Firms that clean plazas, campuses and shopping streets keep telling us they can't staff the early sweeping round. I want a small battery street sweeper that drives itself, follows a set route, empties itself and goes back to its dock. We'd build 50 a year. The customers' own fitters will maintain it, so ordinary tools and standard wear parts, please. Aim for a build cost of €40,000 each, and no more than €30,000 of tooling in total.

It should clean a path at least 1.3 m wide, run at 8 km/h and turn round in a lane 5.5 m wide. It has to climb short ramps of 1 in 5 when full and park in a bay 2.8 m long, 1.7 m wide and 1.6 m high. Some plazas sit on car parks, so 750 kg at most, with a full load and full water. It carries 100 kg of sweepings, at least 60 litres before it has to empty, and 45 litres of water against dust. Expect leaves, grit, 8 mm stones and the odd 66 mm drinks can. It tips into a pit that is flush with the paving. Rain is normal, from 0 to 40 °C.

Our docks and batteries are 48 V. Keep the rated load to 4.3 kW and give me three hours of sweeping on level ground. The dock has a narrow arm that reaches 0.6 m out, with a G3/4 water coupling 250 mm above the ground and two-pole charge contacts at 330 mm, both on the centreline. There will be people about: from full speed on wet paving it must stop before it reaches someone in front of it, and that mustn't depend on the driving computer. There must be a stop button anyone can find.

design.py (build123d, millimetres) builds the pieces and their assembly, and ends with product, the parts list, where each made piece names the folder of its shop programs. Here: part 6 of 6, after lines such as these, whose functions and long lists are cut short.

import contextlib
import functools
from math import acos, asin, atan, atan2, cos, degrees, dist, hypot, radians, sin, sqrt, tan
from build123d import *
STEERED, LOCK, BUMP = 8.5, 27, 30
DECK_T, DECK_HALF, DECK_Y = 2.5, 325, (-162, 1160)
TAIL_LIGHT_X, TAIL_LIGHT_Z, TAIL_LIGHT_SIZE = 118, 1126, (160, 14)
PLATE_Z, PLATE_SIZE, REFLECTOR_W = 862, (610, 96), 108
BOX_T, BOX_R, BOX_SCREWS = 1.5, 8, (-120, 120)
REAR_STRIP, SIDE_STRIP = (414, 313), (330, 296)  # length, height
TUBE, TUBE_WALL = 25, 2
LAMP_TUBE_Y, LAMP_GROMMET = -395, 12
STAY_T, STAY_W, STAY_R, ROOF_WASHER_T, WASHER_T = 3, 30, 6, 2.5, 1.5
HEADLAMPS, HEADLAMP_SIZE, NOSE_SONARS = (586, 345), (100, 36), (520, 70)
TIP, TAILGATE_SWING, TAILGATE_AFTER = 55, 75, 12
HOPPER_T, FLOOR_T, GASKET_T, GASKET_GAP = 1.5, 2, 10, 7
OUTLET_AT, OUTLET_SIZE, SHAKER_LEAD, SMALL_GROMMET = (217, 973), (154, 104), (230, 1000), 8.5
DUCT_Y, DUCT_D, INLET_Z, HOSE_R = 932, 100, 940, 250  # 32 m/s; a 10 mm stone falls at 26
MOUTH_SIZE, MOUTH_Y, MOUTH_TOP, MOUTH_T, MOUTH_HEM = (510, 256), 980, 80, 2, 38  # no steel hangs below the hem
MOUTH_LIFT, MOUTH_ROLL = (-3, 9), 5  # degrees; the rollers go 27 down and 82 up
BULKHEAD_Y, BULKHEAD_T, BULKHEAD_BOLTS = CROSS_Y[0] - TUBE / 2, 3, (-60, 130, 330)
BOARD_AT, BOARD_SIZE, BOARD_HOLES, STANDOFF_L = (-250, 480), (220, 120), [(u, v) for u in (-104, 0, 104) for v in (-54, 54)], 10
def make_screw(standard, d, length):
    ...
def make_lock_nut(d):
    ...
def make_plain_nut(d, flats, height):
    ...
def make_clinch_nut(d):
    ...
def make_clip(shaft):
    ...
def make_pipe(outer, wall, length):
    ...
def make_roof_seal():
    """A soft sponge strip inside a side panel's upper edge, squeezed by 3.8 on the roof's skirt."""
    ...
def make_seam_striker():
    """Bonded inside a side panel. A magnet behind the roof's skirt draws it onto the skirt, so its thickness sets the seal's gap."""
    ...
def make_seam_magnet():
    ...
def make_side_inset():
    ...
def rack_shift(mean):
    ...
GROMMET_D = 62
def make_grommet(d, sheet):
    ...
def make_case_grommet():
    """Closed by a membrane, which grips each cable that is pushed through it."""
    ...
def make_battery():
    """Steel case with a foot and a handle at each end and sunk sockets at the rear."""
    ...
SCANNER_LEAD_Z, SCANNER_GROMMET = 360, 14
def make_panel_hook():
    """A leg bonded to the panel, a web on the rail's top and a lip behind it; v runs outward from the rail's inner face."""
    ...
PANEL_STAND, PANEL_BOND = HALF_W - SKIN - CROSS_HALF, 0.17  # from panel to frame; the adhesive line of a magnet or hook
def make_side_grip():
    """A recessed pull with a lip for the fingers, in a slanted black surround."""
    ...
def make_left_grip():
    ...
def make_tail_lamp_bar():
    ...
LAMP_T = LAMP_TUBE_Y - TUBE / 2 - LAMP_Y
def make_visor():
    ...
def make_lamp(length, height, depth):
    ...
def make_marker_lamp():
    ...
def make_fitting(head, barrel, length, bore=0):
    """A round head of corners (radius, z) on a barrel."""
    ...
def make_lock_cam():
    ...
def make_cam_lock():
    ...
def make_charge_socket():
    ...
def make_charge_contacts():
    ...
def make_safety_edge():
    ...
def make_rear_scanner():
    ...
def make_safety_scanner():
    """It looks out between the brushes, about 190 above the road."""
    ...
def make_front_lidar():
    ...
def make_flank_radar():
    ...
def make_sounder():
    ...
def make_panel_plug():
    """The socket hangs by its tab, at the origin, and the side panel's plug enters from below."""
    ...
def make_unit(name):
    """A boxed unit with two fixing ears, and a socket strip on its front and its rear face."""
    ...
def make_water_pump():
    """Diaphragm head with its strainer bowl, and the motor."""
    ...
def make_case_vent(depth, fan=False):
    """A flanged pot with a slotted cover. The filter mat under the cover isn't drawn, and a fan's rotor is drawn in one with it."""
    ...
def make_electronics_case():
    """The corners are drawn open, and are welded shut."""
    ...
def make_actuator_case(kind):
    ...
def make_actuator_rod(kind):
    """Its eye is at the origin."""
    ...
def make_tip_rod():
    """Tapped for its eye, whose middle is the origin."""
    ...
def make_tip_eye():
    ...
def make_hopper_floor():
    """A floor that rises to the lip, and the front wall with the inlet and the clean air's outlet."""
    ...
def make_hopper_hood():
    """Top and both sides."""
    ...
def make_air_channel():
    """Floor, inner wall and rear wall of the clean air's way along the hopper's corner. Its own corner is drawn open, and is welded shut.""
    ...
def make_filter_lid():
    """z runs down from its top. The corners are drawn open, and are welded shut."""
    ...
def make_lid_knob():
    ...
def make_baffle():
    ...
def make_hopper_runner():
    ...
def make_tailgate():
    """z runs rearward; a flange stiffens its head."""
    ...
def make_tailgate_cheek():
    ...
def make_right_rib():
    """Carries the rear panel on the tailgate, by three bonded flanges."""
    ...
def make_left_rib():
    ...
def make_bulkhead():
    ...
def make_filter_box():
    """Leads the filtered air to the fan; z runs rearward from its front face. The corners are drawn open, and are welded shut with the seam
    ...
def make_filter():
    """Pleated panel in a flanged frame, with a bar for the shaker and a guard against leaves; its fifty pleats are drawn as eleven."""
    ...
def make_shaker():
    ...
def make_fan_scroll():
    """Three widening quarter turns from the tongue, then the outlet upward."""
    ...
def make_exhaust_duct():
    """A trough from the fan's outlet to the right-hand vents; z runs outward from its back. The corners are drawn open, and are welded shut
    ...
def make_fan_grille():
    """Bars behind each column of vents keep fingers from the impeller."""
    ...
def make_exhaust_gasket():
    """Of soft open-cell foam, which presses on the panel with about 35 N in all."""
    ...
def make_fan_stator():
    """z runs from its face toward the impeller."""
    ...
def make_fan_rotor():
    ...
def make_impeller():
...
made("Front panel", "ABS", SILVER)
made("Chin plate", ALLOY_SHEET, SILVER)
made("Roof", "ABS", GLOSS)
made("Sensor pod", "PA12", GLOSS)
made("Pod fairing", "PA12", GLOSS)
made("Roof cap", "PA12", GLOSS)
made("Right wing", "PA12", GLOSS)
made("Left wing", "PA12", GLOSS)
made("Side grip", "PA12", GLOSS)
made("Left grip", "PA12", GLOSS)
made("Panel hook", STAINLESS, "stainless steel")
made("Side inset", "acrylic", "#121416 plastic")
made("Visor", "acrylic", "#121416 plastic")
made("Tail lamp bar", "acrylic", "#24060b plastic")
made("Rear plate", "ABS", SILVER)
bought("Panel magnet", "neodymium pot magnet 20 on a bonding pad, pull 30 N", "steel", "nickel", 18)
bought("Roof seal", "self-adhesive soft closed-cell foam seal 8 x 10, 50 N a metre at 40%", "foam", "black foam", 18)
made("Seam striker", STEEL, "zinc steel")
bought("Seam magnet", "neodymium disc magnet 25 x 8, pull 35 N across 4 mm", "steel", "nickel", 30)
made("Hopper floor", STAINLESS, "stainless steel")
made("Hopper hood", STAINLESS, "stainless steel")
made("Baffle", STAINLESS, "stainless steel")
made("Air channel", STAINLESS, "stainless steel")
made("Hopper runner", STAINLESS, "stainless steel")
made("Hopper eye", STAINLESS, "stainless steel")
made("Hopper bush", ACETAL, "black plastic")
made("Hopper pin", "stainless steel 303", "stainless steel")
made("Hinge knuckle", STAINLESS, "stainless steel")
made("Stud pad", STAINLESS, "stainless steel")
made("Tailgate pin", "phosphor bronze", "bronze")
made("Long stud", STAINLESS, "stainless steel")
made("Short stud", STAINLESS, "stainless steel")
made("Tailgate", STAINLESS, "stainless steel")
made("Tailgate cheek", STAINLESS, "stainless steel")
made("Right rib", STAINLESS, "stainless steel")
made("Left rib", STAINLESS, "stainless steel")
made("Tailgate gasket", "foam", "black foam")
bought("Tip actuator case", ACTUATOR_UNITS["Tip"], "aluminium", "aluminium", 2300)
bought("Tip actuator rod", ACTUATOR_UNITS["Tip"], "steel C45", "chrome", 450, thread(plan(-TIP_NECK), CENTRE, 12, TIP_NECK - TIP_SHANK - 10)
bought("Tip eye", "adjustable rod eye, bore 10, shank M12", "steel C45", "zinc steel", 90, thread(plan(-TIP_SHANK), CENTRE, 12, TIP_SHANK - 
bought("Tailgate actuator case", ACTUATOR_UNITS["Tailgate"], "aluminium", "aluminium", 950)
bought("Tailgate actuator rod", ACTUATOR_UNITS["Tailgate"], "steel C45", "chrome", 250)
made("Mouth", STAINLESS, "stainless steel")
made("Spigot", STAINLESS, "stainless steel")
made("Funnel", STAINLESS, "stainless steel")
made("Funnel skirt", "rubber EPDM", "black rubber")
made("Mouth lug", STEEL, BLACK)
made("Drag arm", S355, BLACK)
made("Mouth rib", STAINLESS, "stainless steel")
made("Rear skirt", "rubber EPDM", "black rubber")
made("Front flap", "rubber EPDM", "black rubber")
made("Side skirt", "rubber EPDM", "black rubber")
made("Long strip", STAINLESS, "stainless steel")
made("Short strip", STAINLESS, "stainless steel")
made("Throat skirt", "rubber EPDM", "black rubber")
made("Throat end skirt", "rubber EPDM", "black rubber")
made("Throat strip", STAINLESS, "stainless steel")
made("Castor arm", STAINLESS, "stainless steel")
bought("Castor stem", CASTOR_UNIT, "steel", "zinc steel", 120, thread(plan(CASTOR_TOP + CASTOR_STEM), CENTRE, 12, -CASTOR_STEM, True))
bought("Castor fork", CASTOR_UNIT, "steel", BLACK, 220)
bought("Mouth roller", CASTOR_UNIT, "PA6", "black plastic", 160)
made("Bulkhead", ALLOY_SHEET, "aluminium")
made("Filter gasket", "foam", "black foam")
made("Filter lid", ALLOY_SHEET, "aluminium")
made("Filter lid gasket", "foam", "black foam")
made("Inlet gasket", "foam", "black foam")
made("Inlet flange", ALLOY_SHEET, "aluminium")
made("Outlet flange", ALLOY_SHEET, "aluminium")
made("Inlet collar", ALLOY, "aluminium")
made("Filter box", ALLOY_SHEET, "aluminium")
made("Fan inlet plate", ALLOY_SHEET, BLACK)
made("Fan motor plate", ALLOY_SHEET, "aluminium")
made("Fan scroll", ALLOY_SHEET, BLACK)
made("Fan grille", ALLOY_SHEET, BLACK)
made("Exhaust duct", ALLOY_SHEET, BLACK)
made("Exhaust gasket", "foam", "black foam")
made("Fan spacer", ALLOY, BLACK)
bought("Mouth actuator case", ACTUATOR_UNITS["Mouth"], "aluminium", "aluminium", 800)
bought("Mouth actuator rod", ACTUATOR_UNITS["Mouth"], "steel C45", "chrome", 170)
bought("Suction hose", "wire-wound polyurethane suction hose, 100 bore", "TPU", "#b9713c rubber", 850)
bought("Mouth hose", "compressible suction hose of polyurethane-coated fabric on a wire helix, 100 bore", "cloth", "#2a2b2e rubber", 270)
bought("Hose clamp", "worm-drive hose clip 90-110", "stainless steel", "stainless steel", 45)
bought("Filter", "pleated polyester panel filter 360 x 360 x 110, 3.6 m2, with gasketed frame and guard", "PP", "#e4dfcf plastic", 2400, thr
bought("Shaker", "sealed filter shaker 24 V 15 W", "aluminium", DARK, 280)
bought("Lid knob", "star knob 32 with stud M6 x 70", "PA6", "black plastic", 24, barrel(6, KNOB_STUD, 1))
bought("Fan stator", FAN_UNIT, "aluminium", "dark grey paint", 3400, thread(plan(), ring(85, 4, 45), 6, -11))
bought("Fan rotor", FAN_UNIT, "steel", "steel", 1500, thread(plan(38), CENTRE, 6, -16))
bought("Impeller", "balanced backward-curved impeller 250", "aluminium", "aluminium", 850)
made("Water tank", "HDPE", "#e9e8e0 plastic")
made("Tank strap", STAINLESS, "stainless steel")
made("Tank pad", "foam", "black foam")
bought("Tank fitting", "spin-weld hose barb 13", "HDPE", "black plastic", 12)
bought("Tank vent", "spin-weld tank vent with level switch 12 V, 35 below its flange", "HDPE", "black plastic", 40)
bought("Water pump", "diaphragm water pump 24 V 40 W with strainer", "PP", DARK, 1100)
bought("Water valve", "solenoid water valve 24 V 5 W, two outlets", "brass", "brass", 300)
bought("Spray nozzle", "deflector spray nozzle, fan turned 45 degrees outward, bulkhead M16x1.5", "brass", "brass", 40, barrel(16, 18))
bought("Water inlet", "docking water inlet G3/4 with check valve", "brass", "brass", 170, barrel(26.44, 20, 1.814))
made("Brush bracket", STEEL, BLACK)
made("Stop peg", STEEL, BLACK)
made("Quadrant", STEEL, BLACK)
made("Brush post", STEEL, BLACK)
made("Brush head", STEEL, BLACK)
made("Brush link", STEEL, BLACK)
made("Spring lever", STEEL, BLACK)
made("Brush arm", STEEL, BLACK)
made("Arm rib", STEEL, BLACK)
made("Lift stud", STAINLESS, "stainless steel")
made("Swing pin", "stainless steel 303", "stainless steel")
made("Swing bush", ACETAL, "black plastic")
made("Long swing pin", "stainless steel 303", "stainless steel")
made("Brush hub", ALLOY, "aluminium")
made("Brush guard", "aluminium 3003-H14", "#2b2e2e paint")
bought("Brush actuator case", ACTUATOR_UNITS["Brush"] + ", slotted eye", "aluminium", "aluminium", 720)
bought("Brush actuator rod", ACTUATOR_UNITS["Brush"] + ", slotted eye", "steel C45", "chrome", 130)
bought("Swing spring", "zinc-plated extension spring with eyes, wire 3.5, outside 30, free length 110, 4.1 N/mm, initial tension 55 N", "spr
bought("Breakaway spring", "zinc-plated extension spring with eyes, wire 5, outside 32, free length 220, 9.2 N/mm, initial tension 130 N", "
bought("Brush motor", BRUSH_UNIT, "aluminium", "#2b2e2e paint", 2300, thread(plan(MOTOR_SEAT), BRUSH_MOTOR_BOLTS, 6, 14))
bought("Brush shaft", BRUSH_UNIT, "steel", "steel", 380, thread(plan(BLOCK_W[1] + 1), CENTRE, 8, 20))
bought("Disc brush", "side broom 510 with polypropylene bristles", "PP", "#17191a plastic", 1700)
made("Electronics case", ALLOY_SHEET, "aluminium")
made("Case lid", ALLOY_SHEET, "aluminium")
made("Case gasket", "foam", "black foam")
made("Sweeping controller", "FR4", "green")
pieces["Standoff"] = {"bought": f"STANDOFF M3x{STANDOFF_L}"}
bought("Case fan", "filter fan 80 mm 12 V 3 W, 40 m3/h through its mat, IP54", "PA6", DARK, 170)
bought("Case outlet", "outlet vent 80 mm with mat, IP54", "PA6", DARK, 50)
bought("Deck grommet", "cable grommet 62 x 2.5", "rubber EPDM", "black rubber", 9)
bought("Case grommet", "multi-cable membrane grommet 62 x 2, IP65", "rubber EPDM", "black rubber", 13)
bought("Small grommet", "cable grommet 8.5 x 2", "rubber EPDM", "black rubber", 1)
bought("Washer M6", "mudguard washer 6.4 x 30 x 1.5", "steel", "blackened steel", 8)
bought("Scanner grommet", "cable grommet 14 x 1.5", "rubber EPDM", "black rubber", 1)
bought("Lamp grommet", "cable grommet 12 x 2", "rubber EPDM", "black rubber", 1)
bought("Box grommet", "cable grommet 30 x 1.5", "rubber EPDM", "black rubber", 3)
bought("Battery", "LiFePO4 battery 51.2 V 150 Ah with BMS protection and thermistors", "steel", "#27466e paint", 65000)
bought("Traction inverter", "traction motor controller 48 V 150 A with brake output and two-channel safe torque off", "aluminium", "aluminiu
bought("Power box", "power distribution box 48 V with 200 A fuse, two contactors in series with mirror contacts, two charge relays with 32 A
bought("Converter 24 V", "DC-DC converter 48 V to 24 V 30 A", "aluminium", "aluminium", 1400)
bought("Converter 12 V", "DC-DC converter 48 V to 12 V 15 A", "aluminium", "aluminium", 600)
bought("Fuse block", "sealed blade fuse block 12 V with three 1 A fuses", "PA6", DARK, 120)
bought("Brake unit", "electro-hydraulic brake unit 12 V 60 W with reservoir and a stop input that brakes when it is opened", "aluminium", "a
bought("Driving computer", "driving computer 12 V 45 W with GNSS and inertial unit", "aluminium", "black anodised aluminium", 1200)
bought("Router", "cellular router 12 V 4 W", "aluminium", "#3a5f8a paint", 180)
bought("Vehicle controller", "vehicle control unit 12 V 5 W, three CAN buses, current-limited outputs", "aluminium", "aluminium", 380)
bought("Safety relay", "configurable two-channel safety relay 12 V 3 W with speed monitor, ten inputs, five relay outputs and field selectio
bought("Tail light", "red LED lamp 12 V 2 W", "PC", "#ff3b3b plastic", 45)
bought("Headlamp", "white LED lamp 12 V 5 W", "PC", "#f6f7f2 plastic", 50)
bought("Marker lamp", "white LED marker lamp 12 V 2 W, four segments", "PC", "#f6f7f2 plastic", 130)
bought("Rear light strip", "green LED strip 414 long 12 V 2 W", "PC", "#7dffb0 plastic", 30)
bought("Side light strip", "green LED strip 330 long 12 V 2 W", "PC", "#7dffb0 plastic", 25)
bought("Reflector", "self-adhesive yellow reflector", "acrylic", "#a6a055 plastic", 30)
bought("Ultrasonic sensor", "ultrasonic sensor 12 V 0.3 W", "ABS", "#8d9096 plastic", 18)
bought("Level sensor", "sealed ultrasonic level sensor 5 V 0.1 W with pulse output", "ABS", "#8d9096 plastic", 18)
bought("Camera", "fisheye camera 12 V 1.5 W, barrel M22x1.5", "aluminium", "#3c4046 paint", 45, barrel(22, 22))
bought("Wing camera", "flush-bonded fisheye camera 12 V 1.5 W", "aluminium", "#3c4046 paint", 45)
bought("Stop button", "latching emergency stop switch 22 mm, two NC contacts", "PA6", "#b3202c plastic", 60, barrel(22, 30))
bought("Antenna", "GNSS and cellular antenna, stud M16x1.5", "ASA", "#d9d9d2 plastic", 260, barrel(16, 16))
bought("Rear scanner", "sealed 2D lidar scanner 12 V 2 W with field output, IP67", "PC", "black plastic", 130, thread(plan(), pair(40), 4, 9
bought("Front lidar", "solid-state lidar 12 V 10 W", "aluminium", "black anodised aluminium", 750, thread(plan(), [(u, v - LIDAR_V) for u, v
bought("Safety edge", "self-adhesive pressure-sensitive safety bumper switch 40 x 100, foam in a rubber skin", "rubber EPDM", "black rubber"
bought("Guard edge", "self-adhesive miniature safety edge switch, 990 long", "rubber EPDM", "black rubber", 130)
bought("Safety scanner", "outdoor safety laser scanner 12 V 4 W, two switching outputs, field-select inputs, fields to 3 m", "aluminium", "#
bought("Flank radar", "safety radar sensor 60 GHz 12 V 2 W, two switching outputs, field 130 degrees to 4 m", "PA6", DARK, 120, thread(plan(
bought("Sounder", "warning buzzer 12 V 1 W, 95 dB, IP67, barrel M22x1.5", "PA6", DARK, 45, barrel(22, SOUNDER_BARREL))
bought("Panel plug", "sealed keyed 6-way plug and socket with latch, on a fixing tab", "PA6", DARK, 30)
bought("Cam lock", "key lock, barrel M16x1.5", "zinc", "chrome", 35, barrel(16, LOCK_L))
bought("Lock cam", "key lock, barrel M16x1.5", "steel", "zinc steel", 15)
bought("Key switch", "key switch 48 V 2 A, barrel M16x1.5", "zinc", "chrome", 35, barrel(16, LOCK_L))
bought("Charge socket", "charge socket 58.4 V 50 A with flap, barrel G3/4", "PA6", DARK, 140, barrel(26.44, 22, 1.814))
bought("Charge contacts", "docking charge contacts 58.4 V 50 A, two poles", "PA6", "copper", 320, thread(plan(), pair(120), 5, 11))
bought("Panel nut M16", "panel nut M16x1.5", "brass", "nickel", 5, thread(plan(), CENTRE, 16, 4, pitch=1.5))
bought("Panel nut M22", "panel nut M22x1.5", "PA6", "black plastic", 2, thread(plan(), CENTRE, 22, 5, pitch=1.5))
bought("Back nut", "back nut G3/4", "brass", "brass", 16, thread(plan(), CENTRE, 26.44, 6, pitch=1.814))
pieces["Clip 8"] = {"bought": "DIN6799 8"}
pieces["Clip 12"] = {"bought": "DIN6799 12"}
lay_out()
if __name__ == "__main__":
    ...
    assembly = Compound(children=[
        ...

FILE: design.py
        *copies("Side grip", make_side_grip()),  # Side grip
        *copies("Left grip", make_left_grip()),  # Left grip
        *copies("Panel hook", make_panel_hook()),  # Panel hook
        *copies("Side inset", make_side_inset()),  # Side inset
        *copies("Visor", make_visor()),  # Visor
        *copies("Tail lamp bar", make_tail_lamp_bar()),  # Tail lamp bar
        *copies("Rear plate", make_rear_plate()),  # Rear plate
        *copies("Panel magnet", make_pipe(20, 7.25, PANEL_STAND - PANEL_BOND)),  # Panel magnet
        *copies("Roof seal", make_roof_seal()),  # Roof seal
        *copies("Seam striker", make_seam_striker()),  # Seam striker
        *copies("Seam magnet", make_seam_magnet()),  # Seam magnet
        *copies("Hopper floor", make_hopper_floor()),  # Hopper floor
        *copies("Hopper hood", make_hopper_hood()),  # Hopper hood
        *copies("Baffle", make_baffle()),  # Baffle
        *copies("Air channel", make_air_channel()),  # Air channel
        *copies("Hopper runner", make_hopper_runner()),  # Hopper runner
        *copies("Hopper eye", make_hopper_eye()),  # Hopper eye
        *copies("Hopper bush", make_hopper_bush()),  # Hopper bush
        *copies("Hopper pin", make_hopper_pin()),  # Hopper pin
        *copies("Hinge knuckle", make_hinge_knuckle()),  # Hinge knuckle
        *copies("Stud pad", make_stud_pad()),  # Stud pad
        *copies("Tailgate pin", make_tailgate_pin()),  # Tailgate pin
        *copies("Long stud", make_long_stud()),  # Long stud
        *copies("Short stud", make_short_stud()),  # Short stud
        *copies("Tailgate", make_tailgate()),  # Tailgate
        *copies("Tailgate cheek", make_tailgate_cheek()),  # Tailgate cheek
        *copies("Right rib", make_right_rib()),  # Right rib
        *copies("Left rib", make_left_rib()),  # Left rib
        *copies("Tailgate gasket", make_tailgate_gasket()),  # Tailgate gasket
        *copies("Tip actuator case", make_actuator_case("Tip")),  # Tip actuator case
        *copies("Tip actuator rod", make_tip_rod()),  # Tip actuator rod
        *copies("Tip eye", make_tip_eye()),  # Tip eye
        *copies("Tailgate actuator case", make_actuator_case("Tailgate")),  # Tailgate actuator case
        *copies("Tailgate actuator rod", make_actuator_rod("Tailgate")),  # Tailgate actuator rod
        *copies("Mouth", make_mouth()),  # Mouth
        *copies("Spigot", make_spigot()),  # Spigot
        *copies("Funnel", make_funnel()),  # Funnel
        *copies("Funnel skirt", make_funnel_skirt()),  # Funnel skirt
        *copies("Mouth lug", make_mouth_lug()),  # Mouth lug
        *copies("Drag arm", make_drag_arm()),  # Drag arm
        *copies("Mouth rib", make_mouth_rib()),  # Mouth rib
        *copies("Rear skirt", make_rear_skirt()),  # Rear skirt
        *copies("Front flap", make_front_flap()),  # Front flap
        *copies("Side skirt", make_side_skirt()),  # Side skirt
        *copies("Long strip", make_long_strip()),  # Long strip
        *copies("Short strip", make_short_strip()),  # Short strip
        *copies("Mouth roller", make_mouth_roller()),  # Mouth roller
        *copies("Castor stem", make_castor_stem()),  # Castor stem
        *copies("Castor fork", make_castor_fork()),  # Castor fork
        *copies("Castor arm", make_castor_arm()),  # Castor arm
        *copies("Throat skirt", make_throat_skirt()),  # Throat skirt
        *copies("Throat end skirt", make_throat_end_skirt()),  # Throat end skirt
        *copies("Throat strip", make_throat_strip()),  # Throat strip
        *copies("Bulkhead", make_bulkhead()),  # Bulkhead
        *copies("Filter gasket", make_filter_gasket()),  # Filter gasket
        *copies("Filter lid", make_filter_lid()),  # Filter lid
        *copies("Filter lid gasket", make_filter_lid_gasket()),  # Filter lid gasket
        *copies("Inlet gasket", make_inlet_gasket()),  # Inlet gasket
        *copies("Inlet flange", make_inlet_flange()),  # Inlet flange
        *copies("Outlet flange", make_outlet_flange()),  # Outlet flange
        *copies("Inlet collar", make_inlet_collar()),  # Inlet collar
        *copies("Filter box", make_filter_box()),  # Filter box
        *copies("Fan inlet plate", make_fan_inlet_plate()),  # Fan inlet plate
        *copies("Fan motor plate", make_fan_motor_plate()),  # Fan motor plate
        *copies("Fan scroll", make_fan_scroll()),  # Fan scroll
        *copies("Fan grille", make_fan_grille()),  # Fan grille
        *copies("Exhaust duct", make_exhaust_duct()),  # Exhaust duct
        *copies("Exhaust gasket", make_exhaust_gasket()),  # Exhaust gasket
        *copies("Fan spacer", make_fan_spacer()),  # Fan spacer
        *copies("Mouth actuator case", make_actuator_case("Mouth")),  # Mouth actuator case
        *copies("Mouth actuator rod", make_actuator_rod("Mouth")),  # Mouth actuator rod
        *copies("Suction hose", make_suction_hose()),  # Suction hose
        *copies("Mouth hose", make_mouth_hose()),  # Mouth hose
        *copies("Hose clamp", make_hose_clamp()),  # Hose clamp
        *copies("Filter", make_filter()),  # Filter
        *copies("Shaker", make_shaker()),  # Shaker
        *copies("Lid knob", make_lid_knob()),  # Lid knob
        *copies("Fan stator", make_fan_stator()),  # Fan stator
        *copies("Fan rotor", make_fan_rotor()),  # Fan rotor
        *copies("Impeller", make_impeller()),  # Impeller
        *copies("Water tank", make_water_tank()),  # Water tank
        *copies("Tank strap", make_tank_strap()),  # Tank strap
        *copies("Tank pad", make_tank_pad()),  # Tank pad
        *copies("Tank fitting", make_fitting([(19, 0), (19, 4), (7, 6), (7, 24)], 21.8, 5, 9)),  # Tank fitting
        *copies("Tank vent", make_fitting([(24, 0), (24, 16, 3)], 21.8, 35, 14)),  # Tank vent
        *copies("Water pump", make_water_pump()),  # Water pump
        *copies("Water valve", make_unit("Water valve")),  # Water valve
        *copies("Spray nozzle", make_fitting([(11, 0), (11, 8), (5, 18)], 16, 18, 2)),  # Spray nozzle
        *copies("Water inlet", make_fitting([(19, 0), (19, 8), (15, 10), (22, 30)], 26.44, 20, 16)),  # Water inlet
        *copies("Brush bracket", make_brush_bracket()),  # Brush bracket
        *copies("Stop peg", make_stop_peg()),  # Stop peg
        *copies("Quadrant", make_quadrant()),  # Quadrant
        *copies("Brush post", make_brush_post()),  # Brush post
        *copies("Brush head", make_brush_head()),  # Brush head
        *copies("Brush link", make_brush_link()),  # Brush link
        *copies("Spring lever", make_spring_lever()),  # Spring lever
        *copies("Brush arm", make_brush_arm()),  # Brush arm
        *copies("Arm rib", make_arm_rib()),  # Arm rib
        *copies("Lift stud", make_lift_stud()),  # Lift stud
        *copies("Swing pin", make_swing_pin()),  # Swing pin
        *copies("Swing bush", make_swing_bush()),  # Swing bush
        *copies("Long swing pin", make_long_swing_pin()),  # Long swing pin
        *copies("Brush hub", make_brush_hub()),  # Brush hub
        *copies("Brush guard", make_brush_guard()),  # Brush guard
        *copies("Brush actuator case", make_actuator_case("Brush")),  # Brush actuator case
        *copies("Brush actuator rod", make_actuator_rod("Brush")),  # Brush actuator rod
        *copies("Swing spring", make_swing_spring()),  # Swing spring
        *copies("Breakaway spring", make_breakaway_spring()),  # Breakaway spring
        *copies("Brush motor", make_brush_motor()),  # Brush motor
        *copies("Brush shaft", make_brush_shaft()),  # Brush shaft
        *copies("Disc brush", make_disc_brush()),  # Disc brush
        *copies("Electronics case", make_electronics_case()),  # Electronics case
        *copies("Case lid", make_case_lid()),  # Case lid
        *copies("Case gasket", make_case_gasket()),  # Case gasket
        *copies("Case fan", make_case_vent(38, fan=True)),  # Case fan
        *copies("Case outlet", make_case_vent(13)),  # Case outlet
        *copies("Sweeping controller", make_sweeping_controller()),  # Sweeping controller
        *copies("Standoff", make_pipe(4.2, 0.6, STANDOFF_L)),  # Standoff
        *copies("Deck grommet", make_grommet(GROMMET_D, DECK_T)),  # Deck grommet
        *copies("Case grommet", make_case_grommet()),  # Case grommet
        *copies("Small grommet", make_grommet(SMALL_GROMMET, HOPPER_T)),  # Small grommet
        *copies("Washer M6", make_pipe(30, 11.8, WASHER_T)),  # Washer M6
        *copies("Scanner grommet", make_grommet(SCANNER_GROMMET, BOX_T)),  # Scanner grommet
        *copies("Lamp grommet", make_grommet(LAMP_GROMMET, TUBE_WALL)),  # Lamp grommet
        *copies("Box grommet", make_grommet(30, BOX_T)),  # Box grommet
        *copies("Battery", make_battery()),  # Battery
        *copies("Traction inverter", make_unit("Traction inverter")),  # Traction inverter
        *copies("Power box", make_unit("Power box")),  # Power box
        *copies("Converter 24 V", make_unit("Converter 24 V")),  # Converter 24 V
        *copies("Converter 12 V", make_unit("Converter 12 V")),  # Converter 12 V
        *copies("Fuse block", make_unit("Fuse block")),  # Fuse block
        *copies("Brake unit", make_unit("Brake unit")),  # Brake unit
        *copies("Driving computer", make_unit("Driving computer")),  # Driving computer
        *copies("Router", make_unit("Router")),  # Router
        *copies("Vehicle controller", make_unit("Vehicle controller")),  # Vehicle controller
        *copies("Safety relay", make_unit("Safety relay")),  # Safety relay
        *copies("Tail light", make_lamp(*TAIL_LIGHT_SIZE, LAMP_T + 1)),  # Tail light
        *copies("Headlamp", make_lamp(*HEADLAMP_SIZE, 9)),  # Headlamp
        *copies("Marker lamp", make_marker_lamp()),  # Marker lamp
        *copies("Rear light strip", make_lamp(REAR_STRIP[0], 12, 5)),  # Rear light strip
        *copies("Side light strip", make_lamp(SIDE_STRIP[0], 12, 5)),  # Side light strip
        *copies("Reflector", make_lamp(REFLECTOR_W, PLATE_SIZE[1] - 4, 3)),  # Reflector
        *copies("Ultrasonic sensor", make_fitting([(12, 0), (12, 3), (9, 6)], 18.8, 22)),  # Ultrasonic sensor
        *copies("Level sensor", make_fitting([(12, 0), (12, 3), (9, 6)], 18.8, 22)),  # Level sensor
        *copies("Camera", make_fitting([(16, 0), (16, 6), (11, 8), (8, 14, 3)], 22, 22)),  # Camera
        *copies("Wing camera", make_fitting([(16, 0), (16, 6), (11, 8), (8, 14, 3)], 22.2, 22)),  # Wing camera
        *copies("Stop button", make_fitting([(15, 0), (15, 12), (10, 13), (10, 24), (20, 25), (20, 38, 7)], 22, 30)),  # Stop button
        *copies("Antenna", make_fitting([(66, 0), (66, 8), (50, 15, 20), (12, 17), (10, 23, 2)], 16, 16)),  # Antenna
        *copies("Rear scanner", make_rear_scanner()),  # Rear scanner
        *copies("Front lidar", make_front_lidar()),  # Front lidar
        *copies("Safety edge", make_safety_edge()),  # Safety edge
        *copies("Guard edge", make_guard_edge()),  # Guard edge
        *copies("Safety scanner", make_safety_scanner()),  # Safety scanner
        *copies("Flank radar", make_flank_radar()),  # Flank radar
        *copies("Sounder", make_sounder()),  # Sounder
        *copies("Panel plug", make_panel_plug()),  # Panel plug
        *copies("Cam lock", make_cam_lock()),  # Cam lock
        *copies("Lock cam", make_lock_cam()),  # Lock cam
        *copies("Key switch", make_cam_lock()),  # Key switch
        *copies("Charge socket", make_charge_socket()),  # Charge socket
        *copies("Charge contacts", make_charge_contacts()),  # Charge contacts
        *copies("Panel nut M16", make_plain_nut(16, 20, 4)),  # Panel nut M16
        *copies("Panel nut M22", make_plain_nut(22, 27, 5)),  # Panel nut M22
        *copies("Back nut", make_plain_nut(26.44, 32, 6)),  # Back nut
        *copies("Clip 8", make_clip(10)),  # Clip 8
        *copies("Clip 12", make_clip(16)),  # Clip 12
        *copies("Hex bolt M8x20", make_screw(HEX, 8, 20)),  # Hex bolt M8x20
        *copies("Hex bolt M8x35", make_screw(HEX, 8, 35)),  # Hex bolt M8x35
        *copies("Hex bolt M10x16", make_screw(HEX, 10, 16)),  # Hex bolt M10x16
        *copies("Hex bolt M10x25", make_screw(HEX, 10, 25)),  # Hex bolt M10x25
        *copies("Hex bolt M10x30", make_screw(HEX, 10, 30)),  # Hex bolt M10x30
        *copies("Hex bolt M10x55", make_screw(HEX, 10, 55)),  # Hex bolt M10x55
        *copies("Hex bolt M10x80", make_screw(HEX, 10, 80)),  # Hex bolt M10x80
        *copies("Hex bolt M12x75", make_screw(HEX, 12, 75)),  # Hex bolt M12x75
        *copies("Cap screw M3x6", make_screw(CAP, 3, 6)),  # Cap screw M3x6
        *copies("Cap screw M4x8", make_screw(CAP, 4, 8)),  # Cap screw M4x8
        *copies("Cap screw M4x12", make_screw(CAP, 4, 12)),  # Cap screw M4x12
        *copies("Cap screw M4x20", make_screw(CAP, 4, 20)),  # Cap screw M4x20
        *copies("Cap screw M5x8", make_screw(CAP, 5, 8)),  # Cap screw M5x8
        *copies("Cap screw M6x16", make_screw(CAP, 6, 16)),  # Cap screw M6x16
        *copies("Cap screw M6x20", make_screw(CAP, 6, 20)),  # Cap screw M6x20
        *copies("Cap screw M6x30", make_screw(CAP, 6, 30)),  # Cap screw M6x30
        *copies("Cap screw M6x35", make_screw(CAP, 6, 35)),  # Cap screw M6x35
        *copies("Cap screw M6x55", make_screw(CAP, 6, 55)),  # Cap screw M6x55
        *copies("Cap screw M6x100", make_screw(CAP, 6, 100)),  # Cap screw M6x100
        *copies("Cap screw M8x16", make_screw(CAP, 8, 16)),  # Cap screw M8x16
        *copies("Cap screw M8x20", make_screw(CAP, 8, 20)),  # Cap screw M8x20
        *copies("Cap screw M8x35", make_screw(CAP, 8, 35)),  # Cap screw M8x35
        *copies("Cap screw M10x35", make_screw(CAP, 10, 35)),  # Cap screw M10x35
        *copies("Button screw M4x8", make_screw(BUTTON, 4, 8)),  # Button screw M4x8
        *copies("Button screw M5x8", make_screw(BUTTON, 5, 8)),  # Button screw M5x8
        *copies("Button screw M5x10", make_screw(BUTTON, 5, 10)),  # Button screw M5x10
        *copies("Button screw M5x16", make_screw(BUTTON, 5, 16)),  # Button screw M5x16
        *copies("Button screw M5x20", make_screw(BUTTON, 5, 20)),  # Button screw M5x20
        *copies("Button screw M6x10", make_screw(BUTTON, 6, 10)),  # Button screw M6x10
        *copies("Button screw M6x12", make_screw(BUTTON, 6, 12)),  # Button screw M6x12
        *copies("Button screw M6x16", make_screw(BUTTON, 6, 16)),  # Button screw M6x16
        *copies("Button screw M6x35", make_screw(BUTTON, 6, 35)),  # Button screw M6x35
        *copies("Button screw M6x40", make_screw(BUTTON, 6, 40)),  # Button screw M6x40
        *copies("Lock nut M5", make_lock_nut(5)),  # Lock nut M5
        *copies("Lock nut M6", make_lock_nut(6)),  # Lock nut M6
        *copies("Lock nut M8", make_lock_nut(8)),  # Lock nut M8
        *copies("Lock nut M12", make_lock_nut(12)),  # Lock nut M12
        *copies("Lock nut M16", make_lock_nut(16)),  # Lock nut M16
        *copies("Clinch nut M4", make_clinch_nut(4)),  # Clinch nut M4
        *copies("Clinch nut M5", make_clinch_nut(5)),  # Clinch nut M5
        *copies("Clinch nut M6", make_clinch_nut(6)),  # Clinch nut M6
    ])
    straight = -rack_shift(STEERED)
    level = {"rear right bump": 0, "rear left bump": 0}
    product = {
        "name": "Driverless street sweeper",
        "yearly": 50,

        "pieces": pieces, "bodies": bodies, "joins": joins, "joints": joints, "loops": loops, "stops": stops, "couples": couples,
        "springs": springs, "slings": slings, "drives": drives, "order": order,
        # Each name in quotes is a cable of RUNS; all but the battery's and the inverter's carry both leads.
        # 48 V: LiFePO4 battery 51.2 V 150 Ah, "battery plus" and "battery minus" to the power box (200 A fuse, two contactors in series), which "key switch" turns on.
        #   Charging, 30 A: "charge socket" or "charge contacts" to the power box, where each has a 32 A fuse and a relay that keeps it dead until a charger answers.
        #   Traction motor, 100 A peak: traction inverter, "traction phase U", "V", "W"; its encoder: "motor encoder". Its brake, 1 A: the inverter's output, "brake feed", two contacts of the safety relay, "motor brake".
        #   Racks, 12 A peak each, and fan, 30 A, 45 A peak: their own drivers, "... steering power", "fan power"; commanded by "... steering bus" and "fan command".
        # 24 V, 30 A: converter 24 V, "24 V supply" to the sweeping controller (25 A fuse).
        #   Brush motors, which its current sensing holds to 12 A peak each (10 A fuses), pump (3 A), valve and shaker (2 A each): its MOSFETs, "... brush", "pump", "valve", "shaker".
        #   Seven actuators, 3.5 A each, with their encoders: its H-bridges, "... lift", "... tip", "... tailgate". Level sensors, 5 V: its inputs, "tank level", "hopper level".
        # 12 V, 15 A: converter 12 V, "12 V supply" to the vehicle controller, "brake unit power", and through "fuse block" (1 A each) "... light strip".
        #   Vehicle controller: "computer", "safety relay", "case fan", the CAN bus "... bus", "... tail light", "... headlamp", "nose sonars", "sonar link", and "... sounder", which sound,
        #   with all lamps flashing, before it starts and while it reverses or tips. Each side panel: "... panel socket", one plug, "... panel loop" to its marker lamp, and on by "... sonar".
        #   Driving computer: "... camera", "front lidar", "rear scanner", "position antenna", "router". Wheel brakes: brake unit, hoses "... brake".
        # Stop: "stop button" and "... stop button" in series, "safety scanner", "safety edge" and "... guard edge" open the safety relay. By outputs of its own it drops "first contactor" and "second contactor" (each with its mirror
        #   contact read back), blocks the inverter by "torque off", breaks the motor brake's coil, and opens "brake demand", on which the brake unit, fed ahead of the contactors, brakes all four wheels.
        #   It reads the encoder's second channel by "safe speed" and picks the scanner's field by "field select": 0.3 m up to 1 km/h, and 2.6 m at 8 km/h, which is 2.2 m ahead of the bristles. With 0.2 s of response
        #   the machine stops on wet paving in 1.0 m, and in 1.75 m on the motor brake alone. The edges serve at 1 km/h, which is also the limit in reverse.
        #   In reverse and while hopper or tailgate move, "... flank radar" (both flanks and rear corners, outboard of the load's fall) and "tail field" (between them) stop it likewise.
        #   Only "tail field" is muted, from the moment that it has found the place clear until the load has fallen; it guards again before the hopper sinks and the gate shuts.
        "cables": cables,
        "rolls": {"along": [0, 1, 0], "wheels": [["rear right wheel", "Tyre-1"], ["rear left wheel", "Tyre-2"], ["front right wheel", "Tyre-3"], ["front left wheel", "Tyre-4"]], "driven_by": "rear left wheel"},
        "tools": [{"on": "Hopper floor-1", "at": [0, 100, 800], "payload_kg": 100}],
        "carries": [{"on": ["Hopper floor-1"], "newtons": 1000}, {"on": ["Water tank-1"], "newtons": 550}],
        "show": [
            {"move": {"traction": -120, "front steering": 2 * straight - 25, "rear steering": 2 * straight - 25, "right brush": 540, "left brush": 540, "fan": 1440, **level}, "seconds": 1.5, "steady": True},
            {"move": {"traction": -240, "front steering": straight, "rear steering": straight, "right brush": 1080, "left brush": 1080, "fan": 2880, **level}, "seconds": 1.5, "steady": True},
            {"move": {"right brush lift": BRUSH_RAISED, "left brush lift": BRUSH_RAISED, "mouth lift": MOUTH_LIFT[1], "hopper tip": TAILGATE_AFTER}, "seconds": 1},
            {"move": {"tailgate": TAILGATE_SWING}, "seconds": 1},
            {"move": {"hopper tip": TIP}, "seconds": 1.5},
        ],
        "spec": {
            "grams": 470000,
            "volts": 48, "watts": 4300, "run_hours": 3,
            "flows": [{"of": "air", "bar": 0.03, "in": [0, DUCT_Y, MOUTH_TOP + 10], "out": [0, BULKHEAD_Y + 5, INLET_Z], "bore": 90}],
        },
    }
